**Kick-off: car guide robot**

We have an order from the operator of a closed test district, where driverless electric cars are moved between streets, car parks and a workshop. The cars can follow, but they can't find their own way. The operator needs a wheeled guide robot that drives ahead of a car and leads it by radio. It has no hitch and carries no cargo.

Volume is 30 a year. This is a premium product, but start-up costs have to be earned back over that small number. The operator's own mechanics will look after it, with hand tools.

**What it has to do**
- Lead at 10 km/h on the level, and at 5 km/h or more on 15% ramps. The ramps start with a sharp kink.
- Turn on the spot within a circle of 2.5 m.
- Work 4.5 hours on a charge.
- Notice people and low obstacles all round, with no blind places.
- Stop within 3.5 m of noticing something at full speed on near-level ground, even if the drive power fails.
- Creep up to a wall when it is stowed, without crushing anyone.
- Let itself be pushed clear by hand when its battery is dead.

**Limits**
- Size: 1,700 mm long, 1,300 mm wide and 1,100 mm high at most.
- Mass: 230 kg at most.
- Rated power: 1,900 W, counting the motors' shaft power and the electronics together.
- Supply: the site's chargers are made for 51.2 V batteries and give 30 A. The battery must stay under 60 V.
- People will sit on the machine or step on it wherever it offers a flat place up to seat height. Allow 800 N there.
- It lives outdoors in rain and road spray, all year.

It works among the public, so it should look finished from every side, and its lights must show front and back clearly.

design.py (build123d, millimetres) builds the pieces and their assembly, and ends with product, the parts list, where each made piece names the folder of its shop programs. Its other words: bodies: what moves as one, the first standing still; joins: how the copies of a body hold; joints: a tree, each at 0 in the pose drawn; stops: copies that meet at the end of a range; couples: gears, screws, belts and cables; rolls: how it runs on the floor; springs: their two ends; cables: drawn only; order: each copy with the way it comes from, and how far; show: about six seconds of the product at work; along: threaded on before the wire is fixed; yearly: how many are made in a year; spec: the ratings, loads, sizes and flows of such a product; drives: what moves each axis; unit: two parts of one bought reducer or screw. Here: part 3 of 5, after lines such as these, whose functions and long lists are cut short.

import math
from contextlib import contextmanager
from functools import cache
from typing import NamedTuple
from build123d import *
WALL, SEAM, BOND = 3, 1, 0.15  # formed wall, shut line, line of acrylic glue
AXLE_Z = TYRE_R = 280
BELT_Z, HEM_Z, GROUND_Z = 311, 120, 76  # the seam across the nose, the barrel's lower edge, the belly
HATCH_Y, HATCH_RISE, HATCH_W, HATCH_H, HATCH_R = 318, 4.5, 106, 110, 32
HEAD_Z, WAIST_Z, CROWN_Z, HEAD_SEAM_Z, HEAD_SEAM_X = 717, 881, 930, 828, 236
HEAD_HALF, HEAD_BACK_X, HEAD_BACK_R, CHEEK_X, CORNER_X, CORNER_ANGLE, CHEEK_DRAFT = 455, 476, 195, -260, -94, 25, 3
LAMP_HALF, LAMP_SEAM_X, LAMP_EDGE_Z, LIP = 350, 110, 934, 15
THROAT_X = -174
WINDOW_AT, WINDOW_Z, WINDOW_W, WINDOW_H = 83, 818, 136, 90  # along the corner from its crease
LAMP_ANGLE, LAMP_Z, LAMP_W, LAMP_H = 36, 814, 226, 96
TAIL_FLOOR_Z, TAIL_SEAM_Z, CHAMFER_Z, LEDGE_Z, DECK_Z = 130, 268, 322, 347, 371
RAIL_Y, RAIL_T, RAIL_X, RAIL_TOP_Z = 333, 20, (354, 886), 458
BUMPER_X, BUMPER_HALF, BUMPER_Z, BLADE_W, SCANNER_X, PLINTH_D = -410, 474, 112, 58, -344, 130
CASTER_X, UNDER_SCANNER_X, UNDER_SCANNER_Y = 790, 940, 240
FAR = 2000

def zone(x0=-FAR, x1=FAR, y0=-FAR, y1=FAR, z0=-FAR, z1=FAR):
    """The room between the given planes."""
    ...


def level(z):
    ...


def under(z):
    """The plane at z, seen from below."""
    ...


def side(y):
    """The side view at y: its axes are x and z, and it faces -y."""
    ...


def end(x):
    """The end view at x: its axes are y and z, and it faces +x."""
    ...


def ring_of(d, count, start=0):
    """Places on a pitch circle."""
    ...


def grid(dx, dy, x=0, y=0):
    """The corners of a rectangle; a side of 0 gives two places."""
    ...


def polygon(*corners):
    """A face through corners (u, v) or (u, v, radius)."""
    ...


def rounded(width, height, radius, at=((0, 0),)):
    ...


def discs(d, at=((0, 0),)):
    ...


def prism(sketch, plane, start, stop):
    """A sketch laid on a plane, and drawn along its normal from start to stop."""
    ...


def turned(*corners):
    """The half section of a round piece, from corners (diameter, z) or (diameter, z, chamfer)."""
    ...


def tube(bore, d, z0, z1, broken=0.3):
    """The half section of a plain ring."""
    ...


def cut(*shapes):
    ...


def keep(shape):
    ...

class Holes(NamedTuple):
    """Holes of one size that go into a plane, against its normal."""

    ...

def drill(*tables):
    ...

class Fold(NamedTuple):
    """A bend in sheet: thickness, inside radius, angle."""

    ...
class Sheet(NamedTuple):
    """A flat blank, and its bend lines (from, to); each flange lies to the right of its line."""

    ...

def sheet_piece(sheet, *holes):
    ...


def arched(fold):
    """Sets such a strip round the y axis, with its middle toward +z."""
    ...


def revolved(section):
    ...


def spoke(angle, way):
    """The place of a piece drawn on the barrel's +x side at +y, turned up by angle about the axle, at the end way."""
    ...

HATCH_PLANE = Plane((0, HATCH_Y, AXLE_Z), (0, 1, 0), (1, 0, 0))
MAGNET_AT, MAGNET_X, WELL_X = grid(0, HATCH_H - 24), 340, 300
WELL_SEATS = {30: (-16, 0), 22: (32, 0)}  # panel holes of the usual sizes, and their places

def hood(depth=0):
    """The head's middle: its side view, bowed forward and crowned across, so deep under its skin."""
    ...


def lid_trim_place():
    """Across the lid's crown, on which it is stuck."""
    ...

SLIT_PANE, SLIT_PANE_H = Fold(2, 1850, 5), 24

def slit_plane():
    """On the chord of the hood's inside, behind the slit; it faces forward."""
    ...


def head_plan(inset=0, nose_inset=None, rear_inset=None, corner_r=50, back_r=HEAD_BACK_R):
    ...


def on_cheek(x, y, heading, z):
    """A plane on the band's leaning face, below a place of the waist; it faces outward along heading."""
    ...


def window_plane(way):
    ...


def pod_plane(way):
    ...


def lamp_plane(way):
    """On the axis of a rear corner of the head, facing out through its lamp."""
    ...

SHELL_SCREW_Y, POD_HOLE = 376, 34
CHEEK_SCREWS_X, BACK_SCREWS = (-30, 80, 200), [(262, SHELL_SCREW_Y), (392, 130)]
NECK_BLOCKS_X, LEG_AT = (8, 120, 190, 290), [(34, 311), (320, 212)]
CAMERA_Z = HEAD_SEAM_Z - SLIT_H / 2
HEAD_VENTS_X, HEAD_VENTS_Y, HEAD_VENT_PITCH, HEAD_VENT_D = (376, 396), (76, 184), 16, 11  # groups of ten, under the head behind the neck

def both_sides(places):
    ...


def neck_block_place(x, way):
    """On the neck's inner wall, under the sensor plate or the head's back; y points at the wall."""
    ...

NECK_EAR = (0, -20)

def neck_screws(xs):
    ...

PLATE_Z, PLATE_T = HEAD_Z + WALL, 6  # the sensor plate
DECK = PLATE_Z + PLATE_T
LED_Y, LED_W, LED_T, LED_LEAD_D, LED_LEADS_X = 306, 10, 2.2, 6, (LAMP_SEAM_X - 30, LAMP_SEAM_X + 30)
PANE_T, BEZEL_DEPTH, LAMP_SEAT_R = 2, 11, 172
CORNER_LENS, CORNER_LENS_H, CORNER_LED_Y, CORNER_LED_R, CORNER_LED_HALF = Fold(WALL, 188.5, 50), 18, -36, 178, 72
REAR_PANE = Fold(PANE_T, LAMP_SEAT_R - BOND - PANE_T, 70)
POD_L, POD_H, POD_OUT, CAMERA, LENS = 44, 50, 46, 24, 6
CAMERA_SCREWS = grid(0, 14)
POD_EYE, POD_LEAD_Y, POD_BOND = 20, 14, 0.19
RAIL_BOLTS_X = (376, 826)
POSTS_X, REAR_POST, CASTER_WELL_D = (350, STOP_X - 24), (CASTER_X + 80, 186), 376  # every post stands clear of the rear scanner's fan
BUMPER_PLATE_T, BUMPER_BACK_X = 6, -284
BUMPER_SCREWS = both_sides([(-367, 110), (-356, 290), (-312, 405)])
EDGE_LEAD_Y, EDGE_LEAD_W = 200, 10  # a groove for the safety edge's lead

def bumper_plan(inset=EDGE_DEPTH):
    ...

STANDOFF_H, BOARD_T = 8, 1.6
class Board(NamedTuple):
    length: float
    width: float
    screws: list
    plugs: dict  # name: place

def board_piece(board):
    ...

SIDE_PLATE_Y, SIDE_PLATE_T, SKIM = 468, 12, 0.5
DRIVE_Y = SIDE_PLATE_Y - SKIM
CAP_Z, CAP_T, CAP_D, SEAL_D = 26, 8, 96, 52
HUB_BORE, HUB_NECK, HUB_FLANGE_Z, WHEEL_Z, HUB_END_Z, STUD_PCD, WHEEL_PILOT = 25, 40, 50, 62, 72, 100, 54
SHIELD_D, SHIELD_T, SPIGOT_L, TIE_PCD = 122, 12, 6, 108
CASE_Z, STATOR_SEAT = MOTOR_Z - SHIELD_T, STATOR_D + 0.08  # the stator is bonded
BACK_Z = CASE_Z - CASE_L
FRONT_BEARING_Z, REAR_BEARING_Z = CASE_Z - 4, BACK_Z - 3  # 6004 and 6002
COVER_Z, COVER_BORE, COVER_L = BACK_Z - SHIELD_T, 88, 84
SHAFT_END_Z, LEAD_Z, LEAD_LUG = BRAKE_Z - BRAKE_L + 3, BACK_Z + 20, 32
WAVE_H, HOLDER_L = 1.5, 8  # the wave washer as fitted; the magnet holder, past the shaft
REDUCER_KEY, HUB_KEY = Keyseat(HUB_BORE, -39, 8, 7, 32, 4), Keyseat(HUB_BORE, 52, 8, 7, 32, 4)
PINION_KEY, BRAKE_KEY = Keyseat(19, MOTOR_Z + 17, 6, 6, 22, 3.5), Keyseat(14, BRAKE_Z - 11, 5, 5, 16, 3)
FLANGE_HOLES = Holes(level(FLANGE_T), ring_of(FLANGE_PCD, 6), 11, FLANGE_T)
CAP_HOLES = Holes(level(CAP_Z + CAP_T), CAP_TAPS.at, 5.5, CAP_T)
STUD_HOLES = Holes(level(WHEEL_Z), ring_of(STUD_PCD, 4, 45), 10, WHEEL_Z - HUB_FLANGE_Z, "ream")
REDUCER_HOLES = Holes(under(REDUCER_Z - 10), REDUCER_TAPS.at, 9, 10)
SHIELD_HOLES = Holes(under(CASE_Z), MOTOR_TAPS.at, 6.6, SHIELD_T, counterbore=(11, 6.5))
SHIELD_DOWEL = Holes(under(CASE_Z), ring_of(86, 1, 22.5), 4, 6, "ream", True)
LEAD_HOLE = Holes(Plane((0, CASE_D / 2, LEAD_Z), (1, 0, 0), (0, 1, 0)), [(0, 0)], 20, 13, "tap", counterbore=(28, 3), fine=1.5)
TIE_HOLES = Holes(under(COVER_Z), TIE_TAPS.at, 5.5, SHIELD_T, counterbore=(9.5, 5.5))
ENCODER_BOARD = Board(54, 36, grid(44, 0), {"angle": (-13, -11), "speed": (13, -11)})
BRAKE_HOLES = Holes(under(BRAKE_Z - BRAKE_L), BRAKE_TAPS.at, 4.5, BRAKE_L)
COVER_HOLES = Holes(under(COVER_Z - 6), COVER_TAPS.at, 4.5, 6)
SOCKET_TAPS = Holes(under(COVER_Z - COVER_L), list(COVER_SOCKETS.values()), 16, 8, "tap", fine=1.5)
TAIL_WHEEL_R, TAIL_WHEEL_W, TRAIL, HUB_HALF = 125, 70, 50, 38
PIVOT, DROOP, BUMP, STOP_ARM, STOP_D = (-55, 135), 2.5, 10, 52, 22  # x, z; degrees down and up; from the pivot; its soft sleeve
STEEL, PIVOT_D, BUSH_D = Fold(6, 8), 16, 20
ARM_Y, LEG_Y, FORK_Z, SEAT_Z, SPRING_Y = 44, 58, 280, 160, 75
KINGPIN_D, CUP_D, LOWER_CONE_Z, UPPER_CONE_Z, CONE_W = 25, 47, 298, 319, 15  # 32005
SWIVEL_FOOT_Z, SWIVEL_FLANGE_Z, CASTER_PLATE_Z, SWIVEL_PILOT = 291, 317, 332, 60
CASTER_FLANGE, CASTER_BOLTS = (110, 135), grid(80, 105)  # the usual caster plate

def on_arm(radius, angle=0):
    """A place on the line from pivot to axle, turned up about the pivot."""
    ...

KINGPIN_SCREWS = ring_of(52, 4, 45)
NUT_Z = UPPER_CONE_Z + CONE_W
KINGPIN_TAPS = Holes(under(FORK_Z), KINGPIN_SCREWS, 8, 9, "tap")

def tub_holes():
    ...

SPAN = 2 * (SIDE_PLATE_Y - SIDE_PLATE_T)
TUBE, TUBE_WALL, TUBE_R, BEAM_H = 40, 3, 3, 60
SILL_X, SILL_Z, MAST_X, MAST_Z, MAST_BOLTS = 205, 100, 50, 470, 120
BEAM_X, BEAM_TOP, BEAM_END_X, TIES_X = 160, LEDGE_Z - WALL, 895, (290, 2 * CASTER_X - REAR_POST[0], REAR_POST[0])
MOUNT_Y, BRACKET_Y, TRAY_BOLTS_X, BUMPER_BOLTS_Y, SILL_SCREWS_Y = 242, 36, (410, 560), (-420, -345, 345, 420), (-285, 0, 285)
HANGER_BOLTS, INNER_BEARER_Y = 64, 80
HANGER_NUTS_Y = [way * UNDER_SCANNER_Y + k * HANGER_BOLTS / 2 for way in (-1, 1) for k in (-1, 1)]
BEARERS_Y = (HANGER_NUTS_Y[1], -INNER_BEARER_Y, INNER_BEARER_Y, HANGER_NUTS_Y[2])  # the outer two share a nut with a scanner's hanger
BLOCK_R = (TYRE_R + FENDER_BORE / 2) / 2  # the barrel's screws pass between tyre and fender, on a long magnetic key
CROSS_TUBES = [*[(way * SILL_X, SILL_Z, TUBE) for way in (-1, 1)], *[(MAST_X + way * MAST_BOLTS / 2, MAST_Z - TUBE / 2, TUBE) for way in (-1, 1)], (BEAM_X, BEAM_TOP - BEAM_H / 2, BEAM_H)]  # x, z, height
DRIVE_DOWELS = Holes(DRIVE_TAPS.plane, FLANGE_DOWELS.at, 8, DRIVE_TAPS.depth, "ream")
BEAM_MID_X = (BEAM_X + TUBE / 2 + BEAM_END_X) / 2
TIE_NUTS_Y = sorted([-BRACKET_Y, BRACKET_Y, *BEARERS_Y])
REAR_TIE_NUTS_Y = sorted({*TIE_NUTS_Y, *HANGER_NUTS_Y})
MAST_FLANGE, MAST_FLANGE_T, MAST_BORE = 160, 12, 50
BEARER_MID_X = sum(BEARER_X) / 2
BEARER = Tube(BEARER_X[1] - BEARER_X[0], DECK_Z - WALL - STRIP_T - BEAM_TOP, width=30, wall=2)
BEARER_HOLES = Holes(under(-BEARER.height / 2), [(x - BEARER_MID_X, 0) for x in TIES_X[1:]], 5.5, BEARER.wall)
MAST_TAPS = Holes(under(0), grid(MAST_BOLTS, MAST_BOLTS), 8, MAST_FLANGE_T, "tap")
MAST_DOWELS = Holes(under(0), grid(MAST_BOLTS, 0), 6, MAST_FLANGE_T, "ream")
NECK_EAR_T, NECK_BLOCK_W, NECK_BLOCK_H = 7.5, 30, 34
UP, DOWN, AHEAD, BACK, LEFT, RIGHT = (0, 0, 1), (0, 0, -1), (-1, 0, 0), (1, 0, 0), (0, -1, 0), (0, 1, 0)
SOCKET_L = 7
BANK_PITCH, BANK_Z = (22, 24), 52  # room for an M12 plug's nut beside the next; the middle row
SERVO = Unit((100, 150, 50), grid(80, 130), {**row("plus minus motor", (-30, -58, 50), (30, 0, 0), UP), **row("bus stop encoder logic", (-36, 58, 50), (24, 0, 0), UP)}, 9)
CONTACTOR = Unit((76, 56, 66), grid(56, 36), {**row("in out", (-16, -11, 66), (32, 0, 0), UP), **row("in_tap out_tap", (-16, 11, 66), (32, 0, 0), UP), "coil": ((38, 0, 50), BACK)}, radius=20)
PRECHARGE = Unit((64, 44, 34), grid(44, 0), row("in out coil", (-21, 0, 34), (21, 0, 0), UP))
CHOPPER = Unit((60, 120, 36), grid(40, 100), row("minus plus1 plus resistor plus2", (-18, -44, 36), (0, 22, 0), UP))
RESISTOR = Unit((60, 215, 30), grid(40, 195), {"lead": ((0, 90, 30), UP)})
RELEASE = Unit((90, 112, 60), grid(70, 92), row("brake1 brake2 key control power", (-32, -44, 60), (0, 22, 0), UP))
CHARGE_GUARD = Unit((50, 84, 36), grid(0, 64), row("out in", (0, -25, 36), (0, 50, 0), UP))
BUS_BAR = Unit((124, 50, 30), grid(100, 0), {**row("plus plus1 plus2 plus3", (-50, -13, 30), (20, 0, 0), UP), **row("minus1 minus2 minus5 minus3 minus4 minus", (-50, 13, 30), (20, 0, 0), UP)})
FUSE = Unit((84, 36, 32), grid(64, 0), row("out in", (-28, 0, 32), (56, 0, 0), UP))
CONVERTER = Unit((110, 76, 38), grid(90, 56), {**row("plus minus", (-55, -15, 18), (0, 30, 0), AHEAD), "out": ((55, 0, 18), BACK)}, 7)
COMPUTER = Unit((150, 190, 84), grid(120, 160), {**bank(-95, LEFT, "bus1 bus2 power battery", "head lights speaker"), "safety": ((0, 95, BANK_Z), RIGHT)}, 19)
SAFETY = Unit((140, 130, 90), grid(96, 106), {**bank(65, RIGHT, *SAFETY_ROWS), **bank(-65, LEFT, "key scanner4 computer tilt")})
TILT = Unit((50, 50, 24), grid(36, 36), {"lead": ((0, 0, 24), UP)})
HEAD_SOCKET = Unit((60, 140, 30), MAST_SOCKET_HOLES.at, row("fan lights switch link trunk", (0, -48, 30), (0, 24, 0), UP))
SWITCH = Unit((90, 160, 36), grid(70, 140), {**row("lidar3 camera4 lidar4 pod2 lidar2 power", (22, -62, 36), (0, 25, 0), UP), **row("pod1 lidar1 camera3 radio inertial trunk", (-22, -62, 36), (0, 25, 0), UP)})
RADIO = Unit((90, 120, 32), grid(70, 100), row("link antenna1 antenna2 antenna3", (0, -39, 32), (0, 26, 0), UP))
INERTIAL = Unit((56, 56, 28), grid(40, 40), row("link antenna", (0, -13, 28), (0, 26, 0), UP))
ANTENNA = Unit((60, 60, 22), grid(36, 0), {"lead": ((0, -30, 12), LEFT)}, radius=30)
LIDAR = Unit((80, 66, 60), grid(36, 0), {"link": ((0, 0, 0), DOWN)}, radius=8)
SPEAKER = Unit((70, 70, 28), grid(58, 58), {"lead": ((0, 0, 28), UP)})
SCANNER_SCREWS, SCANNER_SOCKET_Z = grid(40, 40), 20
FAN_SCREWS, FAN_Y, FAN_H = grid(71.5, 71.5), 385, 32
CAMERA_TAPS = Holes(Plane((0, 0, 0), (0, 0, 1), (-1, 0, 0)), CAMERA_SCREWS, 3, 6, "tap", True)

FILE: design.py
def make_grommet(bore):
    hole = bore + 4
    return revolved(turned((bore, -2), (hole + 3, -2, 0.8), (hole + 3, 0), (hole, 0), (hole, BOX.t), (hole + 6, BOX.t), (hole + 6, BOX.t + 2.5, 0.8), (bore, BOX.t + 2.5)))


# ================================================================ panels, trays and brackets
def shifted(places, by):
    return [(x + by[0], y + by[1]) for x, y in places]


def unit_screws(layout):
    return [screw for unit, at in layout for screw in shifted(unit.screws, at)]


POWER_Z, POWER_T = SILL_Z + TUBE / 2, 4
SERVOS_AT, CONTACTORS_AT, CONVERTERS_AT, FUSE_BOARD_AT = grid(0, 450, -135), grid(0, 100, -145), grid(0, 270, 120), (125, 250)
POWER_LAYOUT = {
    "Servo drive": (SERVO, SERVOS_AT),
    "Contactor": (CONTACTOR, CONTACTORS_AT),
    "Precharge unit": (PRECHARGE, [(-55, 0)]),
    "Brake chopper": (CHOPPER, [(-47, 134)]),
    "Brake resistor": (RESISTOR, [(-40, -200)]),
    "Release unit": (RELEASE, [(-33, 255)]),
    "Main fuse": (FUSE, [(140, -255)]),
    "Charge guard": (CHARGE_GUARD, [(152, 0)]),
    "Bus bar": (BUS_BAR, [(MAST_X, 0)]),
    "Converter 12 V": (CONVERTER, CONVERTERS_AT[:1]),
    "Converter 24 V": (CONVERTER, CONVERTERS_AT[1:]),
}
BRANCHES = [("safety",), ("fan2", "fan1"), ("fan3", "fan4"), ("switch",), ("lights", "release"), ("logic1", "logic2")]  # the plugs behind each fuse
FUSE_BOARD = Board(110, 104, grid(100, 94), {"in": (-42, 0), **{name: (24 + 16 * j, 35 - 14 * k) for k, names in enumerate(BRANCHES) for j, name in enumerate(names)}})
LIGHT_BOARD = Board(70, 90, grid(60, 80), {"in": (-26, 0), "link": (-26, -20), **{name: (26, 30 - 10 * k) for k, name in enumerate("pod2 front2 corner2 rear corner1 front1 pod1".split())}})
SILL_SCREWS = [(way * SILL_X, y) for way in (-1, 1) for y in SILL_SCREWS_Y]
FUSE_BOARD_TAPS = Holes(level(POWER_T), shifted(FUSE_BOARD.screws, FUSE_BOARD_AT), 3, POWER_T, "tap")


def power_panel():
    holes = [discs(4.5, unit_screws([(unit, at) for unit, places in POWER_LAYOUT.values() for at in places])), discs(5.5, SILL_SCREWS), discs(24, grid(MAST_BOLTS, MAST_BOLTS, MAST_X))]
    return Sheet(rounded(2 * SILL_X + TUBE, 630, 10).face().cut(*holes), Fold(POWER_T, 0))


def make_power_panel():
    return sheet_piece(power_panel(), FUSE_BOARD_TAPS)


def make_fuse_board():
    return board_piece(FUSE_BOARD)


def make_light_board():
    return board_piece(LIGHT_BOARD)


BOX, BOX_L, BOX_W, BOX_H, MOUNT_H = Fold(2, 2), 176, 524, 120, 30
BOX_X, BOX_Z = (BEAM_X + TIES_X[0]) / 2, BEAM_TOP + MOUNT_H
COMPUTER_AT, SAFETY_AT, TILT_AT, FLOOR_LEAD_AT = (0, -130), (0, 160), (1.5 * BANK_PITCH[0], 10), (-BANK_PITCH[0], 36)
VENT_W, VENTS_Y = 6, range(-208, 209, 16)  # air comes in low through the long walls, and a fan on the lid draws it over the computer's fins
BOX_LAYOUT = [(COMPUTER, COMPUTER_AT), (SAFETY, SAFETY_AT), (TILT, TILT_AT)]
BOX_MOUNTS, LID_SCREWS_X, LID_SCREW_Z, LID_DROP = grid(TIES_X[0] - BEAM_X, 2 * MOUNT_Y), (-66, 66), BOX_H - 12, 24


def box_window():
    """The plugs on the outer ends of computer and safety controller are reached through these, with the lid on."""
    return rounded(138, 74, 10)


def fan_openings(at):
    return [discs(76, [at]), discs(4.5, shifted(FAN_SCREWS, at))]


def electronics_box():
    x, y = BOX_L / 2 - BOX.r - BOX.t, BOX_W / 2 - BOX.r - BOX.t
    with BuildSketch() as s:
        Rectangle(2 * BOX.up(BOX_L / 2, BOX_H), 2 * y - 4)
        Rectangle(2 * x - 4, 2 * BOX.up(BOX_W / 2, BOX_H))
        Rectangle(2 * x, 2 * y - 4)
        add([discs(4.5, unit_screws(BOX_LAYOUT)), discs(9, BOX_MOUNTS), discs(LEAD_BORE + 4, [FLOOR_LEAD_AT])], mode=Mode.SUBTRACT)
        add([Pos(0, way * BOX.up(BOX_W / 2, BOX.t + BANK_Z)) * box_window() for way in (-1, 1)], mode=Mode.SUBTRACT)
        add(rounded(44, VENT_W, 2.9, [(way * BOX.up(BOX_L / 2, 38), at) for way in (-1, 1) for at in VENTS_Y]), mode=Mode.SUBTRACT)
        add(discs(CLINCH[4][0], grid(2 * LID_SCREWS_X[1], 2 * BOX.up(BOX_W / 2, LID_SCREW_Z))), mode=Mode.SUBTRACT)
    u, v = BOX.line(BOX_L / 2), BOX.line(BOX_W / 2)
    return Sheet(s.sketch, BOX, [((x - 2, v), (2 - x, v)), ((2 - x, -v), (x - 2, -v)), ((u, 2 - y), (u, y - 2)), ((-u, y - 2), (-u, 2 - y))])


def make_electronics_box():
    return sheet_piece(electronics_box())


def box_lid():
    """Drawn upside down; it hangs on its screws, 2 above the walls."""
    wall = BOX_W / 2 + BOX.t
    holes = discs(4.5, grid(2 * LID_SCREWS_X[1], 2 * BOX.up(wall, BOX_H + 2 * BOX.t - LID_SCREW_Z)))
    x, v = BOX_L / 2, BOX.line(wall)
    return Sheet(rounded(BOX_L, 2 * BOX.up(wall, LID_DROP + 2), 3).face().cut(holes, *fan_openings((0, -COMPUTER_AT[1]))), BOX, [((x, v), (-x, v)), ((-x, -v), (x, -v))])


def make_box_lid():
    return sheet_piece(box_lid())


CLINCH = {4: (5.4, 7.9, 2), 6: (8.7, 11, 4)}  # shank, body, height


def make_clinch_nut(d):
    neck, body, height = CLINCH[d]
    return revolved(turned((d, -0.9), (neck, -0.9), (neck, 0), (body, 0), (body, height), (d, height)))


BRACKET, TRAY = Fold(3, 3), Fold(5, 6)
TRAY_Z, BATTERY, BATTERY_FOOT = 150, (200, 530, 180), 6
BATTERY_X, TRAY_BOLT_Z = sum(TRAY_BOLTS_X) / 2, BEAM_TOP - BEAM_H / 2
BATTERY_BOLTS = grid(100, BATTERY[1] + 32)
BATTERY_SOCKETS = {name: ((-BATTERY[0] / 2, y, 88), AHEAD) for name, y in (("plus", -255), ("data", -200), ("minus", -90), ("charge", 90))}


def battery_tray():
    wall, x = RAIL_Y - TUBE / 2, BATTERY[0] / 2 + 5
    holes = [discs(CLINCH[6][0], BATTERY_BOLTS), discs(9, grid(TRAY_BOLTS_X[1] - TRAY_BOLTS_X[0], 2 * TRAY.up(wall, TRAY_BOLT_Z - TRAY_Z)))]
    v = TRAY.line(wall)
    return Sheet(rounded(2 * x, 2 * TRAY.up(wall, TRAY_BOLT_Z + 20 - TRAY_Z), 8).face().cut(*holes), TRAY, [((x, v), (-x, v)), ((-x, -v), (x, -v))])


def make_battery_tray():
    return sheet_piece(battery_tray())


def make_battery():
    length, width, height = BATTERY
    with BuildPart() as p:
        extrude(rounded(length, width, 8), height)
        chamfer(p.edges().group_by(Axis.Z)[-1], 4)
        extrude(rounded(140, width + 60, 6), BATTERY_FOOT)
        add([Solid.make_cylinder(8, SOCKET_L + 3, Plane(Vector(at) + Vector(3, 0, 0), z_dir=way)) for at, way in BATTERY_SOCKETS.values()])
        drill(Holes(level(BATTERY_FOOT), BATTERY_BOLTS, 7, BATTERY_FOOT))
    return p.part


# The tail's three scanners hang upside down. The rear one has its whole window in the skirt's slot, and scans at 254 for what overhangs, such as the car's bumper.
# Its blind quarter is turned to the wheel tub, from which it stands off by an angled M12 plug
# The other two scan at 120, under the skirt's rear corners, each with its blind quarter turned to the tail wheel. They see the flanks, where the tail swings,
# and their fans cross at x = 970, behind all that the tail wheel sweeps and still under the tail: the whole reversing lane is seen low.
# Each fan runs on past its main wheel, and meets the nose scanner's 230 outside the tyre. The wedge inside that is unseen: the wheel only moves along it,
# it can't be entered but through a field, and a field that was broken beside it bars the start until it is reset.
REAR_SCANNER_X, REAR_SCANNER_Z, UNDER_SCANNER_Z, UNDER_SCANNER_TURN, SHELF_T = 1050, 316, 182, 45, 4
SPACER_D, SPACER_WALL, SPACER_L = 10, 2.5, BEAM_TOP - REAR_SCANNER_Z
HANGER_SET, HANGER_W, HANGER_H = 34, 82, BEAM_TOP - TUBE - UNDER_SCANNER_Z  # its web stands so far ahead of the rear tie
HANGER_X = TIES_X[2] - HANGER_SET


def scanner_hanger():
    """A channel under the rear tie, drawn on its web; its x points up from the scanner's foot, which has holes for the key."""
    low, high, reach, half = -TRAY.line(0), TRAY.line(HANGER_H), UNDER_SCANNER_X - HANGER_X, HANGER_W / 2
    foot, head = lambda x: -TRAY.up(0, x), lambda x: TRAY.up(HANGER_H, x)
    x0, x1 = foot(reach + 38), head(HANGER_SET + 18)
    screws = Pos(foot(reach), 0) * Rot(0, 0, UNDER_SCANNER_TURN) * discs(4.5, SCANNER_SCREWS)
    holes = [screws, discs(9, grid(0, HANGER_BOLTS, foot(HANGER_SET))), discs(5.5, grid(0, HANGER_BOLTS, head(HANGER_SET)))]
    return Sheet(rounded(x1 - x0, HANGER_W, 6, [((x0 + x1) / 2, 0)]).face().cut(*holes), TRAY, [((high, -half), (high, half)), ((low, half), (low, -half))])


def make_scanner_hanger():
    return sheet_piece(scanner_hanger())


def make_scanner_spacer():
    return revolved(tube(SPACER_D - 2 * SPACER_WALL, SPACER_D, 0, SPACER_L, 0))


def scanner_shelf():
    x0, x1 = TIES_X[2] - TUBE / 2, REAR_SCANNER_X + 30
    outline = polygon((x0, -55, 8), (x1, -38, 12), (x1, 38, 12), (x0, 55, 8)).face()
    return Sheet(outline.cut(discs(5.5, grid(0, 2 * BRACKET_Y, TIES_X[2])), discs(4.5, shifted(SCANNER_SCREWS, (REAR_SCANNER_X, 0)))), Fold(SHELF_T, 0))


def make_scanner_shelf():
    return sheet_piece(scanner_shelf())


BAFFLE, BAFFLE_X, BAFFLE_HALF, BAFFLE_H, SPEAKER_AT = Fold(2, 2), -266, 335, 122, (-160, 68)
LEAD_BORE = 18  # passes an M12 plug
BAFFLE_SCREWS = [(BAFFLE_X + 22, y) for y in (-280, -70, 70, 280)]
BAFFLE_TAPS = Holes(level(BUMPER_PLATE_T), BAFFLE_SCREWS, 4, BUMPER_PLATE_T, "tap")
ARM_HALF, PLATE_BACK_X = 325, -SILL_X - TUBE / 2 - 4


def bumper_plate():
    outside, back = SPAN / 2 - 10, -SILL_X + TUBE / 2
    half = [(BUMPER_BACK_X - 2, -FAR), (BUMPER_BACK_X - 2, -outside, 0), (back, -outside, 8), (back, -ARM_HALF, 8), (PLATE_BACK_X, -ARM_HALF, 8)]
    ahead = polygon((-FAR, -FAR), *half, *[(x, -y, *radius) for x, y, *radius in half[::-1]], (-FAR, FAR))
    holes = [discs(9, [(-SILL_X, y) for y in BUMPER_BOLTS_Y]), discs(5.5, BUMPER_SCREWS), discs(4.5, shifted(SCANNER_SCREWS, (SCANNER_X, 0)))]
    return Sheet(bumper_plan().intersect(ahead.face()).face().cut(*holes), Fold(BUMPER_PLATE_T, 0))


def make_bumper_plate():
    return sheet_piece(bumper_plate(), BAFFLE_TAPS)


def nose_baffle():
    """Closes the nose behind the scanner."""
    upright = lambda y, height: (-BAFFLE.up(-BAFFLE_X, height), y)
    x0, x1, line = upright(0, BAFFLE_H)[0], BAFFLE_X + 34, -BAFFLE.line(-BAFFLE_X)
    voice = [upright(y, z) for y, z in shifted([(0, 0), *ring_of(22, 6), *ring_of(44, 12)], SPEAKER_AT)]
    screws = [upright(y, z) for y, z in shifted(SPEAKER.screws, SPEAKER_AT)]
    holes = [discs(4.5, [*BAFFLE_SCREWS, *screws]), discs(6, voice), discs(LEAD_BORE + 4, [upright(0, SCANNER_SOCKET_Z), upright(EDGE_LEAD_Y, SCANNER_SOCKET_Z)])]
    return Sheet(rounded(x1 - x0, 2 * BAFFLE_HALF, 4, [((x0 + x1) / 2, 0)]).face().cut(*holes), BAFFLE, [((line, BAFFLE_HALF), (line, -BAFFLE_HALF))])


def make_nose_baffle():
    return sheet_piece(nose_baffle())


UNDERTRAY = Fold(3, 12, 40)


def undertray():
    half, x0, notch, line = SPAN / 2 - 1, -SILL_X - TUBE / 2, -SILL_X + TUBE / 2 + 2, SILL_X + TUBE / 2 + 8
    corners = [(x0, ARM_HALF - 2, 4), (notch, ARM_HALF - 2, 4), (notch, half, 4), (line + 62, half, 6)]
    outline = polygon(*corners, *[(x, -y, r) for x, y, r in corners[::-1]]).face()
    fans = grid(0, 2 * FAN_Y)
    holes = [discs(5.5, SILL_SCREWS), *[rounded(2 * math.sqrt(36**2 - y * y), 6, 2.9, shifted(fans, (0, y))) for y in range(-30, 31, 10)], discs(4.5, [screw for at in fans for screw in shifted(FAN_SCREWS, at)])]
    return Sheet(outline.cut(*holes), UNDERTRAY, [((line, -half), (line, half))])


def make_undertray():
    return sheet_piece(undertray())


# The head's floor.
SWITCH_AT, RADIO_AT, INERTIAL_AT, ANTENNAS_AT, LIGHT_BOARD_AT = (178, -170), (-85, -180), (185, 20), [(40, -205), (40, 215), (115, 215), (190, 215)], (-85, 170)
HEAD_LAYOUT = [(SWITCH, SWITCH_AT), (RADIO, RADIO_AT), (INERTIAL, INERTIAL_AT), *[(ANTENNA, at) for at in ANTENNAS_AT]]
LIDAR_FOOT, LIDAR_H, STAND_T = grid(0, 36, -28), WINDOW_Z - DECK, 5
CHIN_SCREWS, STAND_SCREWS, ARM_SCREWS = grid(0, 40, -128), grid(0, 40, 384), grid(0, 28, -66)
FRONT_CAMERA_X, REAR_CAMERA_X = -243, 436
HEAD_FAN_AT = (MAST_X, -127)  # it blows air from the neck into the head, which lets it out behind
# The lidars are turned 15 degrees from their windows toward the lane. The front pair's fans cross 2 m ahead of the bumper, and cover the lane from there on.
LIDAR_TURN, FRONT_LIDAR_AT, REAR_LIDAR_R = 15, (38, 25), 152  # a front one's face: back along its window, and behind it


def lidar_places():
    """Under the back of each lidar, on the sensor plate; x looks out through the window."""
    flat = lambda v: Vector(v.X, v.Y)
    back, deep = FRONT_LIDAR_AT
    fronts = [(window_plane(way).from_local_coords((-way * back, 0, -deep)), way * (90 + CORNER_ANGLE + LIDAR_TURN), 0) for way in (-1, 1)]
    rears = [(lamp_plane(way).origin, way * (90 - LAMP_ANGLE - LIDAR_TURN), REAR_LIDAR_R) for way in (-1, 1)]
    return [Pos(flat(at) + Vector(0, 0, DECK)) * Rot(0, 0, angle) * Pos(reach - LIDAR.size[2], 0) for at, angle, reach in fronts + rears]


def lidar_bracket():
    x0, x1, line = -42, BRACKET.up(0, LIDAR_H + 24), BRACKET.line(0)
    holes = [discs(4.5, [*LIDAR_FOOT, *grid(0, 36, BRACKET.up(0, LIDAR_H))]), discs(16, [(BRACKET.up(0, LIDAR_H), 0)])]
    return Sheet(rounded(x1 - x0, 54, 5, [((x0 + x1) / 2, 0)]).face().cut(*holes), BRACKET, [((line, -27), (line, 27))])


def make_lidar_bracket():
    return sheet_piece(lidar_bracket())


def shell_screws():
    return both_sides([*[(x, SHELL_SCREW_Y) for x in CHEEK_SCREWS_X], *BACK_SCREWS])

def sensor_plate_holes():
    feet = [tuple((place * Pos(*at)).position)[:2] for place in lidar_places() for at in LIDAR_FOOT]
    top = level(PLATE_T)
    return [Holes(top, [*shell_screws(), *neck_screws(NECK_BLOCKS_X), *feet, *STAND_SCREWS, *ARM_SCREWS], 4, PLATE_T, "tap"), Holes(top, shifted(LIGHT_BOARD.screws, LIGHT_BOARD_AT), 3, PLATE_T, "tap"),
            Holes(top, unit_screws(HEAD_LAYOUT), 4.5, PLATE_T), Holes(top, [*both_sides(LEG_AT), *CHIN_SCREWS], 5.5, PLATE_T), Holes(top, grid(MAST_BOLTS, 0, MAST_X), 6.1, PLATE_T)]


def sensor_plate():
    outline = head_plan(49, corner_r=12, back_r=HEAD_BACK_R - 49).face().intersect(zone(x0=THROAT_X + 3)).face()
    vents = rounded(HEAD_VENTS_X[1] - HEAD_VENTS_X[0] + 14, 4 * HEAD_VENT_PITCH + 14, 6, both_sides([(sum(HEAD_VENTS_X) / 2, y) for y in HEAD_VENTS_Y]))
    outline = outline.cut(rounded(200, 120, 8, grid(0, 2 * (LAMP_HALF + 58), -170)), vents, *fan_openings(HEAD_FAN_AT))
    return Sheet(outline.cut(discs(MAST_BORE, [(MAST_X, 0)]), discs(9, grid(MAST_BOLTS, MAST_BOLTS, MAST_X))), Fold(PLATE_T, 0))


def make_sensor_plate():
    return sheet_piece(sensor_plate(), *sensor_plate_holes())


def camera_wall(x, way):
    return Holes(Plane((x - way * 4, 0, CAMERA_Z), UP, (-way, 0, 0)), CAMERA_SCREWS, 3.4, 4)


def make_chin_bracket():
    """Carries the chin, which slides off forward and so frees the head's top."""
    x, foot_x = FRONT_CAMERA_X, CHIN_SCREWS[0][0]
    with BuildPart() as p:
        add(zone(x1=-200, y0=-120, y1=120, z0=748, z1=800))
        cut(hood(9))
        for y in (-36, 30):
            add(prism(polygon((foot_x + 14, DECK), (foot_x + 14, DECK + 14), (x - 40, 795), (x - 40, 750), (THROAT_X, DECK + 12), (THROAT_X + 14, DECK)), side(y), -6, 0))
        keep(hood(WALL + BOND).fuse(zone(x0=THROAT_X + 6, z0=DECK)))
        add(zone(foot_x - 22, foot_x + 14, -36, 36, DECK, DECK + 14))
        drill(Holes(under(DECK), CHIN_SCREWS, 6, 14))
    return p.part


def make_camera_arm():
    """Reaches over the chin's bracket, and holds the front camera behind the slit."""
    x, (back, toe), (low, high) = FRONT_CAMERA_X, (ARM_SCREWS[0][0] + 10, ARM_SCREWS[0][0] - 38), (CAMERA_Z - 14, CAMERA_Z + 10)
    with BuildPart() as p:
        add(zone(toe, back, -26, 26, DECK, DECK + STAND_T))
        for y in (-26, 20):
            add(prism(polygon((back, DECK), (back, DECK + 24), (x + 4, high), (x, high), (x, low), (toe, DECK + 22), (toe, DECK)), side(y), -6, 0))
        add(zone(x, x + 4, -26, 26, low, high))
        drill(Holes(level(DECK + STAND_T), ARM_SCREWS, 4.5, STAND_T), camera_wall(x, -1))
    return p.part


def make_camera_stand():
    x, foot_x = REAR_CAMERA_X, STAND_SCREWS[0][0]
    with BuildPart() as p:
        add(zone(foot_x - 12, foot_x + 30, -28, 28, DECK, DECK + STAND_T))
        add(prism(polygon((foot_x + 12, DECK), (foot_x + 30, DECK), (x, CAMERA_Z - 30), (x, CAMERA_Z + 12), (x - 4, CAMERA_Z + 12), (x - 4, CAMERA_Z - 12)), side(0), -14, 14))
        drill(Holes(level(DECK + STAND_T), STAND_SCREWS, 4.5, STAND_T), camera_wall(x, 1))
    return p.part


# ================================================================ where everything goes, and in which order
PLACES, ORDER, JOINS, BODIES = {}, [], [], {"frame": []}
BENCHES = [ORDER]
HERE, OVER = Location(), Rot(180, 0, 0)
SIDES = {-1: "left", 1: "right"}


def stand(name, places, body="frame"):
    """Sets copies of a piece at their places, and gives their names."""
    first = len(PLACES.setdefault(name, [])) + 1
    PLACES[name] += places
    copies = [f"{name}-{k}" for k in range(first, len(PLACES[name]) + 1)]
    BODIES.setdefault(body, []).extend(copies)
    return copies


def heading(place, way):
    return [round(v, 5) + 0.0 for v in (place * Pos(way)).position - place.position]


def step(copies, way, travel):
    BENCHES[-1].append({"put": copies, "from": list(way), "travel": travel})


def join(copy, kind, *others):
    JOINS.extend([copy, other, kind] for other in others)


def fit(name, places, come=UP, travel=40, body="frame", **held):
    """Sets copies and brings each from a direction of its own frame; held: the kind of join, and what to."""
    copies = stand(name, places if isinstance(places, list) else [places], body)
    ways = [heading(place, come) for place in PLACES[name][-len(copies) :]]
    for way in dict.fromkeys(map(tuple, ways)):
        step([copy for copy, its in zip(copies, ways) if tuple(its) == way], way, travel)
    for kind, others in held.items():
        for copy in copies:
            join(copy, kind, *([others] if isinstance(others, str) else others))
    return copies if isinstance(places, list) else copies[0]


def screw(kind, d, length, places, body="frame"):
    return fit(f"{kind} screw M{d}x{length}", places, UP, length + 4, body)


def on(place, at, z=0, turn=HERE):
    return [place * Pos(x, y, z) * turn for x, y in at]


def at_holes(place, holes, above=0):
    return [place * hole for hole in holes.places(above)]


@contextmanager
def aside(name, way, travel=0):
    """What is fitted within is built on a bench, and then comes as one from that way, or along that path."""
    BENCHES.append([])
    yield
    ORDER.append({"group": name, "steps": BENCHES.pop()})
    step([f"@{name}"], way, travel) if travel else BENCHES[-1].append({"put": [f"@{name}"], "path": [list(move) for move in way]})


def bearing(size, place, come, travel, inner_body, outer_body="frame"):
    rings = [*stand(f"Bearing {size} inner ring", [place], inner_body), *stand(f"Bearing {size} outer ring", [place], outer_body)]
    step(rings, heading(place, come), travel)
    return rings


def unit(name, kind, place, through):
    """A bought unit, and its screws from under the panel that it stands on."""
    copy = fit(name, place, UP, kind.size[2] + 20)
    screws_through(through, place, kind.screws)
    return copy


def screws_through(panel, place, at):
    screw("Cap", 4, 20 if panel > 6 else 12 if panel > 4 else 10 if panel > 2 else 8, on(place, at, -panel, OVER))


def fan(place, panel):
    fit("Fan", place)
    screws_through(panel, place, FAN_SCREWS)


def board(name, kind, place):
    fit("Stand-off", on(place, kind.screws), UP, 10)
    fit(name, place * Pos(0, 0, STANDOFF_H), UP, 20)
    screw("Cap", 3, 6, on(place, kind.screws, STANDOFF_H + BOARD_T))


def outward(way, y, x=0, z=AXLE_Z):
    """A frame at one side of the robot: its z points outward and its y up."""
    return Plane((x, way * y, z), (-way, 0, 0), (0, way, 0)).location


def fit_frame():
    across = lambda x, z: Pos(x, 0, z) * Rot(0, 0, 90)
    plate_at = lambda way: Pos(0, 0, AXLE_Z) * side(way * (SIDE_PLATE_Y - SIDE_PLATE_T / 2) + SIDE_PLATE_T / 2).location
    left = fit("Side plate", plate_at(-1))
    names = ("Sill", "Sill", "Mast bearer", "Mast bearer", "Cross beam")
    tubes = [fit(name, across(x, z), BACK) for name, (x, z, _) in zip(names, CROSS_TUBES)]
    fit("Side plate", plate_at(1), DOWN, weld=tubes)
    join(left, "weld", *tubes)
    beams = fit("Tail beam", [Pos(BEAM_MID_X, way * RAIL_Y, BEAM_TOP - BEAM_H / 2) for way in SIDES], BACK, weld=tubes[-1])
    ties = [fit(name, across(x, BEAM_TOP - TUBE / 2), UP, 60, weld=beams) for name, x in zip(("Front tie", "Tie", "Rear tie"), TIES_X)]
    fit("Caster plate", Pos(CASTER_X, 0, CASTER_PLATE_Z), UP, 30, weld=ties[1:])
    sleeves = lambda name, places, tube: fit(name, places, UP, BEAM_H + 4, weld=tube)
    sleeves("Short sleeve", on(HERE, [(-SILL_X, y) for y in BUMPER_BOLTS_Y], SILL_Z - TUBE / 2), tubes[0])
    for way, sill in zip(SIDES, tubes):
        sleeves("Sill nut", on(HERE, [(way * SILL_X, y) for y in SILL_SCREWS_Y], SILL_Z - TUBE / 2), sill)
    for way, bearer in zip(SIDES, tubes[2:]):
        sleeves("Short sleeve", on(HERE, grid(0, MAST_BOLTS, MAST_X + way * MAST_BOLTS / 2), MAST_Z - TUBE), bearer)
    sleeves("Long sleeve", on(HERE, grid(0, 2 * MOUNT_Y, BEAM_X), BEAM_TOP - BEAM_H), tubes[-1])
    sleeves("Short sleeve", on(HERE, grid(0, 2 * MOUNT_Y, TIES_X[0]), BEAM_TOP - TUBE), ties[0])
    for x, tie, nuts in zip(TIES_X[1:], ties[1:], (TIE_NUTS_Y, REAR_TIE_NUTS_Y)):
        sleeves("Sill nut", on(HERE, [(x, y) for y in nuts], BEAM_TOP - TUBE), tie)
    fit("Rear post", on(HERE, both_sides([REAR_POST]), TAIL_FLOOR_Z + WALL), DOWN, weld=ties[2])
    for way, beam in zip(SIDES, beams):
        sleeves("Long sleeve", on(HERE, [(x, way * RAIL_Y) for x in RAIL_BOLTS_X], BEAM_TOP - BEAM_H), beam)
        sleeves("Short sleeve", [outward(way, RAIL_Y - TUBE / 2, x, TRAY_BOLT_Z) for x in TRAY_BOLTS_X], beam)
        fit("Skirt post", [Pos(x, way * RAIL_Y, TAIL_FLOOR_Z + WALL) for x in POSTS_X], DOWN, weld=beam)
    for way, plate in zip(SIDES, ("Side plate-1", "Side plate-2")):
        fit("Dowel 8x24", at_holes(outward(way, SPAN / 2), DRIVE_DOWELS, -DRIVE_DOWELS.depth), UP, 16, press=plate)


PANEL = Pos(0, 0, POWER_Z + POWER_T)
POWER = {name: on(PANEL, places) for name, (_, places) in POWER_LAYOUT.items()}
POWER["Servo drive"][0] *= Rot(0, 0, 180)
FUSES = PANEL * Pos(*FUSE_BOARD_AT)


def fit_power_panel():
    with aside("power panel", [(0, 0, 8), (-600, 0, 0)]):
        fit("Power panel", Pos(0, 0, POWER_Z))
        for name, (kind, _) in POWER_LAYOUT.items():
            for place in POWER[name]:
                unit(name, kind, place, POWER_T)
        board("Fuse board", FUSE_BOARD, FUSES)
    screw("Cap", 5, 12, on(PANEL, SILL_SCREWS))


DRIVES = {way: outward(way, DRIVE_Y) for way in SIDES}
MOTOR_SOCKETS = {way: at_holes(DRIVES[way], LEAD_HOLE, -LEAD_HOLE.counterbore[1])[0] * Rot(0, 0, 90 - 90 * way) for way in SIDES}
ENCODER = BRAKE_HOLES.plane.location


def fit_drive(way):
    at, name = DRIVES[way], SIDES[way]
    wheel, rotor, out, back = f"{name} wheel", f"{name} rotor", heading(at, UP), heading(at, DOWN)
    lift = lambda z: at * Pos(0, 0, z)
    key = lambda seat, body, shaft: fit(f"Key {seat.width}x{seat.height}x{seat.length}", at * seat.place(), RIGHT, 12, body, press=shaft)
    with aside(f"{name} drive", out, 400):
        housing = fit("Hub housing", at)
        inner, outer = bearing(3206, at, UP, 40, wheel)
        join(outer, "press", housing)
        with aside(f"{name} seal cap", out, 20):
            cap = fit("Seal cap", at)
            fit("Hub seal", lift(CAP_Z + CAP_T - 7), UP, 12, press=cap)
        screw("Cap", 5, 16, at_holes(at, CAP_HOLES))
        shaft = fit("Axle", at, DOWN, 140, wheel, press=inner)
        key(REDUCER_KEY, wheel, shaft)
        key(HUB_KEY, wheel, shaft)
        with aside(f"{name} hub", out, 90):
            hub = fit("Wheel hub", at, UP, 40, wheel)
            fit("Wheel stud", on(at, STUD_HOLES.at, HUB_FLANGE_Z), DOWN, 45, wheel, press=hub)
        fit("Washer M20", lift(HUB_END_Z), UP, 35, wheel)
        fit("Lock nut M20", lift(HUB_END_Z + 3), UP, 30, wheel)
        step([*stand("Reducer case", [at]), *stand("Reducer output", [at], wheel), *stand("Reducer input", [at], rotor)], back, 60)
        screw("Cap", 8, 25, at_holes(at, REDUCER_HOLES))
        shield = fit("Front shield", at, DOWN, 10)
        screw("Cap", 6, 16, at_holes(at, SHIELD_HOLES, -SHIELD_HOLES.counterbore[1]))
        fit("Dowel 4x10", at_holes(at, SHIELD_DOWEL, -SHIELD_DOWEL.depth), UP, 10, press=shield)
        fit("O-ring 68x2", lift(CASE_Z - SPIGOT_L / 2), DOWN, 10)
        with aside(f"{name} rotor", back, 60):
            shaft = fit("Rotor shaft", at, UP, 40, rotor)
            fit("Rotor", at, DOWN, 150, rotor, glue=shaft)
            front = bearing(6004, lift(FRONT_BEARING_Z), UP, 60, rotor)
            rear = bearing(6002, lift(REAR_BEARING_Z), DOWN, 70, rotor)
            join(shaft, "press", front[0], rear[0])
            key(PINION_KEY, rotor, shaft)
            holder = fit("Magnet holder", at, DOWN, 12, rotor, glue=shaft)
            fit("Encoder magnet", lift(SHAFT_END_Z - HOLDER_L - 0.5), DOWN, 6, rotor, glue=holder)
        with aside(f"{name} stator", back, 180):
            case = fit("Motor housing", at)
            fit("Stator", at, DOWN, 110, glue=case)
            fit("Motor socket", MOTOR_SOCKETS[way], UP, 14)
        fit("Wave washer", lift(REAR_BEARING_Z - WAVE_H), DOWN, 60)
        with aside(f"{name} rear shield", back, 80):
            fit("Rear shield", at)
            fit("O-ring 72x2", lift(BACK_Z + SPIGOT_L / 2), UP, 10)
            fit("O-ring 84x2", lift(COVER_Z - SPIGOT_L / 2), DOWN, 10)
        screw("Cap", 5, 120, at_holes(at, TIE_HOLES, -TIE_HOLES.counterbore[1]))
        key(BRAKE_KEY, rotor, shaft)
        fit("Brake flange", at, DOWN, 50)
        step([*stand("Brake body", [at]), *stand("Brake disc", [at], rotor)], back, 50)
        screw("Cap", 4, 50, at_holes(at, BRAKE_HOLES))
        board("Encoder board", ENCODER_BOARD, at * ENCODER)
        with aside(f"{name} cover", back, 90):
            fit("Brake cover", at)
            fit("Signal socket", at_holes(at, SOCKET_TAPS), UP, 12)
        screw("Cap", 4, 16, at_holes(at, COVER_HOLES))
    screw("Cap", 10, 25, at_holes(at, FLANGE_HOLES))
    fit("Motor plug", MOTOR_SOCKETS[way], UP, 14)


CASTER = Pos(CASTER_X, 0, 0)


def fit_caster():
    lift = lambda z: CASTER * Pos(0, 0, z)
    fork_at, hub = lift(FORK_Z) * OVER, lambda way, y=0: outward(way, y, CASTER_X + TRAIL, TAIL_WHEEL_R)
    cones = [lift(LOWER_CONE_Z), lift(NUT_Z) * OVER]
    fit("Wheel tub", CASTER, DOWN, 200)
    screw("Button", 5, 12, at_holes(CASTER, tub_holes()._replace(plane=under(BEAM_TOP - TUBE - WALL))))
    with aside("caster", DOWN, 380):
        housing = fit("Swivel housing", CASTER)
        fit("Swivel bearing cup", cones, DOWN, 30, press=housing)
        fit("Swivel bearing cone", cones[0], DOWN, 30, "fork")
        fit("Swivel seal", lift(SWIVEL_FOOT_Z + 7) * OVER, UP, 12, press=housing)
        with aside("kingpin", DOWN, 90):
            pin = fit("Kingpin", CASTER, UP, 40, "fork")
            fit("Friction ring", lift(KINGPIN_TAPS.plane.origin.Z + KINGPIN_TAPS.depth), UP, 80, "fork", glue=pin)
        fit("Swivel bearing cone", cones[1], DOWN, 50, "fork")
        fit("Washer M20", lift(NUT_Z), UP, 35, "fork")
        fit("Lock nut M20", lift(NUT_Z + 3), UP, 30, "fork")
        with aside("fork", DOWN, 20):
            crown = fit("Fork crown", fork_at, UP, 40, "fork")
            fit("Fork leg", [CASTER * side(way * (LEG_Y - STEEL.t / 2) + STEEL.t / 2).location for way in SIDES], LEFT, 20, "fork", weld=crown)
            for way, name in SIDES.items():
                pivot, stop = (outward(way, 0, CASTER_X + x, z) for x, z in (PIVOT, on_arm(STOP_ARM)))
                seat = CASTER * Pos(TRAIL, way * SPRING_Y, SEAT_Z)
                fit("Spring peg", seat * Pos(0, 0, FORK_Z - SEAT_Z) * OVER, DOWN, 25, "fork", press=crown)
                fit("Spring", seat, DOWN, 30, "fork")
                with aside(f"{name} arm", DOWN, 80):  # hanging at full droop, it squeezes its spring by only 1.4, with 46 N
                    arm = fit(f"{name.title()} swing arm", outward(way, ARM_Y, CASTER_X, 0), UP, 40, "swing arms")
                    fit("Pivot bush", pivot, UP, 12, "swing arms", press=arm)
                    fit("Spring peg", seat * Pos(0, 0, -STEEL.t), DOWN, 25, "swing arms", press=arm)
                fit("Pivot pin", pivot, DOWN, 36, "fork")
                with aside(f"{name} stop", (0, -way, 0), 36):
                    fit("Pivot pin", stop, UP, 20, "fork")
                    fit("Stop sleeve", stop * Pos(0, 0, ARM_Y - 0.1), UP, 14, "fork")
                fit("Washer M10", [pin * Pos(0, 0, LEG_Y) for pin in (pivot, stop)], UP, 10, "fork")
                screw("Cap", 10, 20, [pin * Pos(0, 0, LEG_Y + 2) for pin in (pivot, stop)], "fork")
        fit("Washer M8", on(fork_at, KINGPIN_SCREWS, STEEL.t), UP, 10, "fork")
        screw("Button", 8, 16, on(fork_at, KINGPIN_SCREWS, STEEL.t + 1.6), "fork")
        with aside("tail wheel", DOWN, 260):
            wheel = fit("Tail wheel", hub(1), UP, 40, "tail wheel")
            for way in SIDES:
                join(bearing(6204, hub(way, HUB_HALF - 14), UP, 20, "swing arms", "tail wheel")[1], "press", wheel)
                fit("Axle bush", hub(way), UP, 45, "swing arms")
        fit("Bolt M12x120", hub(-1, ARM_Y + STEEL.t), UP, 125, "swing arms")
        fit("Lock nut M12", hub(1, ARM_Y + STEEL.t), UP, 25, "swing arms")
    screw("Cap", 10, 25, on(CASTER, CASTER_BOLTS, BEAM_TOP))
    fit("Dust cap", CASTER, UP, 30, press="Caster plate-1")


PACK = Pos(BATTERY_X, 0, TRAY_Z + TRAY.t)
REAR_SCANNER = Pos(REAR_SCANNER_X, 0, REAR_SCANNER_Z) * Rot(0, 0, 180) * OVER
UNDER_SCANNERS = {way: Pos(UNDER_SCANNER_X, way * UNDER_SCANNER_Y, UNDER_SCANNER_Z) * Rot(0, 0, way * UNDER_SCANNER_TURN) * Rot(0, 180, 0) for way in SIDES}
BOX_AT = Pos(BOX_X, 0, BOX_Z)
BRAIN, GUARD, LEVEL = on(BOX_AT, (COMPUTER_AT, SAFETY_AT, TILT_AT), BOX.t)
BOX_FAN = BOX_AT * Pos(*COMPUTER_AT, BOX_H + 2 * BOX.t)


def fit_mounts():
    fit("Rubber mount", on(BOX_AT, BOX_MOUNTS, -MOUNT_H))
    for x, height in ((BEAM_X, BEAM_H), (TIES_X[0], TUBE)):
        screw("Cap", 8, height + 10, on(HERE, grid(0, 2 * MOUNT_Y, x), BEAM_TOP - height, OVER))
    with aside("rear scanner", UP, 160):
        fit("Safety scanner", REAR_SCANNER)
        fit("Scanner spacer", on(REAR_SCANNER, SCANNER_SCREWS, 0, OVER), UP, 10)
        fit("Scanner shelf", Pos(0, 0, BEAM_TOP))
        screw("Cap", 4, 40, on(REAR_SCANNER, SCANNER_SCREWS, -SPACER_L - SHELF_T, OVER))
    screw("Cap", 5, 12, on(HERE, grid(0, 2 * BRACKET_Y, TIES_X[2]), BEAM_TOP + SHELF_T))
    for way, place in UNDER_SCANNERS.items():
        with aside(f"{SIDES[way]} under scanner", DOWN, 240):
            fit("Scanner hanger", Plane((HANGER_X, way * UNDER_SCANNER_Y, UNDER_SCANNER_Z), UP, BACK).location)
            fit("Safety scanner", place, UP, 60)
            screws_through(TRAY.t, place, SCANNER_SCREWS)
    screw("Cap", 5, 12, on(HERE, [(TIES_X[2], y) for y in HANGER_NUTS_Y], BEAM_TOP - TUBE - TRAY.t, OVER))


def fit_battery_and_box():
    with aside("battery tray", DOWN, 220):
        tray = fit("Battery tray", Pos(BATTERY_X, 0, TRAY_Z))
        fit("Clinch nut M6", on(PACK, BATTERY_BOLTS, -TRAY.t, OVER), UP, 6, press=tray)
    walls = lambda y: [outward(way, y, x, TRAY_BOLT_Z) for way in SIDES for x in TRAY_BOLTS_X]
    screw("Cap", 8, 60, walls(RAIL_Y + TUBE / 2))
    fit("Lock nut M8", [place * OVER for place in walls(RAIL_Y - TUBE / 2 - TRAY.t)], UP, 16)
    fit("Battery", PACK, UP, 220)
    screw("Cap", 6, 16, on(PACK, BATTERY_BOLTS, BATTERY_FOOT))
    for y in BEARERS_Y:
        place = Pos(BEARER_MID_X, y, BEAM_TOP + BEARER.height / 2)
        fit("Deck strip", place * Pos(0, 0, BEARER.height / 2), UP, 10, glue=fit("Deck bearer", place))
        fit("Cap screw M5x12", on(place, BEARER_HOLES.at, BEARER.wall - BEARER.height / 2), UP, 40)
    ends = lambda xs, z, y: [BOX_AT * outward(way, y, x, z) for way in SIDES for x in xs]
    with aside("electronics box", UP, 140):
        box = fit("Electronics box", BOX_AT)
        fit("Clinch nut", [place * OVER for place in ends(LID_SCREWS_X, LID_SCREW_Z, BOX_W / 2 - BOX.t)], UP, 6, press=box)
        fit("Grommet", ends([0], BOX.t + BANK_Z, BOX_W / 2 - BOX.t), UP, 10)
        unit("Computer", COMPUTER, BRAIN, BOX.t)
        unit("Safety controller", SAFETY, GUARD, BOX.t)
        unit("Inclinometer", TILT, LEVEL, BOX.t)
        fit("Small grommet", BOX_AT * Pos(*FLOOR_LEAD_AT), UP, 10)
    screw("Cap", 8, 12, on(BOX_AT, BOX_MOUNTS, BOX.t))
    with aside("box lid", UP, 40):
        fit("Box lid", BOX_AT * Pos(0, 0, BOX_H + 2 * BOX.t) * OVER)
        fan(BOX_FAN, BOX.t)
    screw("Cap", 4, 8, ends(LID_SCREWS_X, LID_SCREW_Z, BOX_W / 2 + BOX.t))


NOSE = Pos(0, 0, SILL_Z - TUBE / 2)
FRONT_SCANNER = NOSE * Pos(SCANNER_X, 0)
VOICE = NOSE * end(BAFFLE_X + BAFFLE.t).location * Pos(*SPEAKER_AT)


def fit_bumper():
    with aside("bumper", AHEAD, 120):
        fit("Bumper plate", NOSE * Pos(0, 0, -BUMPER_PLATE_T))
        bow = fit("Bumper", NOSE)
        fit("Tapping screw 4.8x19", on(NOSE, BUMPER_SCREWS, -BUMPER_PLATE_T, OVER), UP, 24)
        fit("Safety edge", Pos(0, 0, GROUND_Z), AHEAD, 120, glue=bow)
        fit("Safety scanner", FRONT_SCANNER, UP, 60)
        screws_through(BUMPER_PLATE_T, FRONT_SCANNER, SCANNER_SCREWS)
        with aside("baffle", UP, 130):
            fit("Nose baffle", NOSE)
            fit("Small grommet", on(NOSE * end(BAFFLE_X).location, [(y, SCANNER_SOCKET_Z) for y in (0, EDGE_LEAD_Y)]), UP, 10)
            unit("Speaker", SPEAKER, VOICE, BAFFLE.t)
        screw("Button", 4, 6, on(NOSE, BAFFLE_SCREWS, BAFFLE.t))
    bolts = [(-SILL_X, y) for y in BUMPER_BOLTS_Y]
    screw("Cap", 8, 60, on(NOSE, bolts, -BUMPER_PLATE_T, OVER))
    fit("Lock nut M8", on(HERE, bolts, POWER_Z), UP, 16)


FLOOR = Pos(0, 0, DECK)
HUB_SWITCH, LINK_RADIO, COMPASS, LIGHTS, HEAD_FAN = on(FLOOR, (SWITCH_AT, RADIO_AT, INERTIAL_AT, LIGHT_BOARD_AT, HEAD_FAN_AT))
MAST_FOOT = Pos(MAST_X, 0, MAST_Z) * OVER
AERIALS = on(FLOOR, ANTENNAS_AT)
LIDARS = [place * Pos(0, 0, LIDAR_H) * end(0).location for place in lidar_places()]
PODS = {way: pod_plane(way).location * Rot(0, 0, 90 - 90 * way) for way in SIDES}
CAMERAS = [*[pod * Pos(-16, 0, POD_EYE) for pod in PODS.values()], Pos(FRONT_CAMERA_X, 0, CAMERA_Z) * Rot(0, 0, 180), Pos(REAR_CAMERA_X, 0, CAMERA_Z)]


def fit_camera(place, come):
    fit("Camera", place, come, 40)
    screw("Cap", 3, 8, at_holes(place, CAMERA_TAPS, 4))


def fit_head():
    flanges = [Pos(MAST_X, 0, z) for z in (MAST_Z, PLATE_Z - MAST_FLANGE_T)]
    with aside("head", UP, 400):
        foot = fit("Mast flange", flanges[0])
        post = fit("Mast", Pos(MAST_X, 0, (MAST_Z + PLATE_Z) / 2) * Rot(0, 90, 0), AHEAD, weld=foot)
        top = fit("Mast flange", flanges[1], weld=post)
        fit("Dowel 6x18", on(flanges[0], MAST_DOWELS.at, -6), DOWN, 16, press=foot)
        fit("Dowel 6x18", on(flanges[1], MAST_DOWELS.at), UP, 16, press=top)
        unit("Head socket", HEAD_SOCKET, MAST_FOOT, MAST_FLANGE_T)  # the head is wired to it on the bench, and the frame's leads are plugged in from below
        plate = fit("Sensor plate", Pos(0, 0, PLATE_Z))
        fit("Mast bush", FLOOR * Pos(MAST_X, 0), UP, 20, press=[plate, top])
        screw("Cap", 8, 16, on(FLOOR, shifted(MAST_TAPS.at, (MAST_X, 0))))
        for name, kind, places in (("Network switch", SWITCH, [HUB_SWITCH]), ("Radio", RADIO, [LINK_RADIO]), ("Inertial unit", INERTIAL, [COMPASS]), ("Antenna", ANTENNA, AERIALS)):
            for place in places:
                unit(name, kind, place, PLATE_T)
        board("Light board", LIGHT_BOARD, LIGHTS)
        fan(HEAD_FAN, PLATE_T)
        for k, (foot_at, place) in enumerate(zip(lidar_places(), LIDARS)):
            fit("Lidar bracket", foot_at)
            screw("Cap", 4, 8, on(foot_at, LIDAR_FOOT, BRACKET.t))
            unit("Lidar", LIDAR, place, BRACKET.t)
        fit("Camera stand", HERE)
        screw("Cap", 4, 10, on(FLOOR, STAND_SCREWS, STAND_T))
        fit_camera(CAMERAS[3], BACK)
        fit_head_shells()
        fit("Camera arm", HERE)
        screw("Cap", 4, 10, on(FLOOR, ARM_SCREWS, STAND_T))
        fit_camera(CAMERAS[2], BACK)
        fit_head_top()
        with aside("chin", AHEAD, 200):
            bracket = fit("Chin bracket", HERE)
            fit("Insert M5", on(FLOOR, CHIN_SCREWS, 0, OVER), UP, 12, press=bracket)
            fit("Head chin", HERE, AHEAD, 120, glue=bracket)
        screw("Cap", 5, 16, on(HERE, CHIN_SCREWS, PLATE_Z, OVER))
        fit_neck()
    screw("Cap", 8, 50, on(flanges[0], MAST_TAPS.at, -TUBE, OVER))


def fit_head_shells():
    for (way, name), camera in zip(SIDES.items(), CAMERAS):
        window = window_plane(way).location
        with aside(f"{name} cheek", (0, way, 0), 160):
            shell = fit(f"{name.title()} cheek", HERE)
            bezel = fit("Window bezel", window, DOWN, 16, glue=shell)
            fit("Front pane", window * Pos(0, 0, -BEZEL_DEPTH - BOND - PANE_T), DOWN, 10, glue=bezel)
            with aside(f"{name} pod", (0, way, 0), 20):
                pod = fit("Camera pod", PODS[way], glue=shell)
                fit_camera(camera, DOWN)
                fit("Pod light", PODS[way] * Pos(0, 0, POD_OUT - 3), UP, 10, glue=pod)
    with aside("head back", BACK, 260):
        shell = fit("Head back", HERE)
        for way in SIDES:
            lamp = lamp_plane(way).location
            bezel = fit("Lamp bezel", lamp, DOWN, 40, glue=shell)
            fit("Rear pane", lamp * Pos(0, 8, 0) * arched(REAR_PANE), UP, 40, glue=bezel)
            fit("Corner LED strip", lamp, UP, 40, glue=bezel)
            fit("Corner lens", lamp * Pos(0, CORNER_LED_Y, 0) * arched(CORNER_LENS), DOWN, 30, glue=bezel)
        fit("Camera pane", on_cheek(HEAD_BACK_X, 0, 0, CAMERA_Z).location * Pos(0, 0, -WALL - BOND - PANE_T), DOWN, 10, glue=shell)
    screw("Button", 4, 10, on(HERE, shell_screws(), HEAD_Z, OVER))


def fit_head_top():
    legs = both_sides(LEG_AT)
    with aside("head top", [(-45, 0, 0), (0, 0, 300)]):
        lid = fit("Head lid", HERE)
        fit("Lid trim", lid_trim_place(), UP, 10, glue=lid)
        fit("Slit pane", slit_plane().location * Pos(0, 0, -SLIT_PANE.r - SLIT_PANE.t) * arched(SLIT_PANE), UP, 10, glue=lid)
        fronts, rears = [], []
        for way, name in SIDES.items():
            with aside(f"{name} light guide", (0.6, 0, -0.8), 280):
                fronts.append(fit(f"{name.title()} guide channel", HERE, glue=lid))
                fit("Front LED strip", Pos(0, way * LED_Y), (-0.96, 0, 0.28), 400, glue=fronts[-1])
                fit(f"{name.title()} light guide", HERE, (0, way, 0), 70, glue=fronts[-1])
            rears.append(fit(f"{name.title()} lamp channel", HERE, DOWN, 60, glue=[lid, fronts[-1]]))
        fit("Rear LED strip", HERE, UP, 40, glue=rears)
        lenses = [fit(f"{name.title()} tail lamp", HERE, UP, 40, glue=channel) for name, channel in zip(SIDES.values(), rears)]
        fit("Waist seal", HERE, DOWN, 10, glue=fit("Canopy", HERE, BACK, 700, glue=[*lenses, *rears, *fronts]))
        for at, channel in zip(legs, (fronts[0], rears[0], fronts[1], rears[1])):
            fit("Lamp post", FLOOR * Pos(*at), DOWN, 20, glue=channel)
    screw("Cap", 5, 16, on(HERE, legs, PLATE_Z, OVER))


def lay_beads(name, places, come, blocks):
    """Lays a bead on each block, and gives the beads' names."""
    beads = fit(name, places, come, 10)
    for bead, block in zip(beads, blocks):
        join(bead, "glue", block)
    return beads


def fit_neck():
    for name, come, xs in (("Neck collar", AHEAD, NECK_BLOCKS_X[:2]), ("Neck back", (0.96, 0, -0.28), NECK_BLOCKS_X[2:])):
        blocks = [neck_block_place(x, way) for way in SIDES for x in xs]
        copies = fit("Neck block", blocks, DOWN, 20)
        screw("Cap", 4, 16, [block * Pos(*NECK_EAR, -NECK_EAR_T) * OVER for block in blocks])
        fit(name, HERE, come, 500, glue=lay_beads("Neck bead", blocks, DOWN, copies))

def fit_blocks(name, angles, ways):
    """Screws cover blocks to the side plates, and gives the names of their beads."""
    spokes, blocks = [spoke(angle, way) for way in ways for angle in angles], []
    bolt = lambda y: outward(1, y, BLOCK_R)
    for k, place in enumerate(spokes, 1):
        with aside(f"{name} block {k}", heading(place, LEFT), 20):
            blocks.append(fit("Cover block", place))
            fit("Insert M5", place * bolt(SPAN / 2), UP, 10, press=blocks[-1])
    screw("Cap", 5, 20, [place * bolt(SIDE_PLATE_Y) for place in spokes])
    return lay_beads("Cover bead", spokes, BACK, blocks)


WELLS = {way: spoke(180 - HATCH_RISE, way) for way in SIDES}
WELL_FITTINGS = {-1: ("Service switch", "Release switch"), 1: ("Charge socket", "Reset button")}
FITTINGS = {name: WELLS[way] * HATCH_PLANE.offset(WELL_X).location * Pos(*at) for way in SIDES for name, at in zip(WELL_FITTINGS[way], WELL_SEATS.values())}
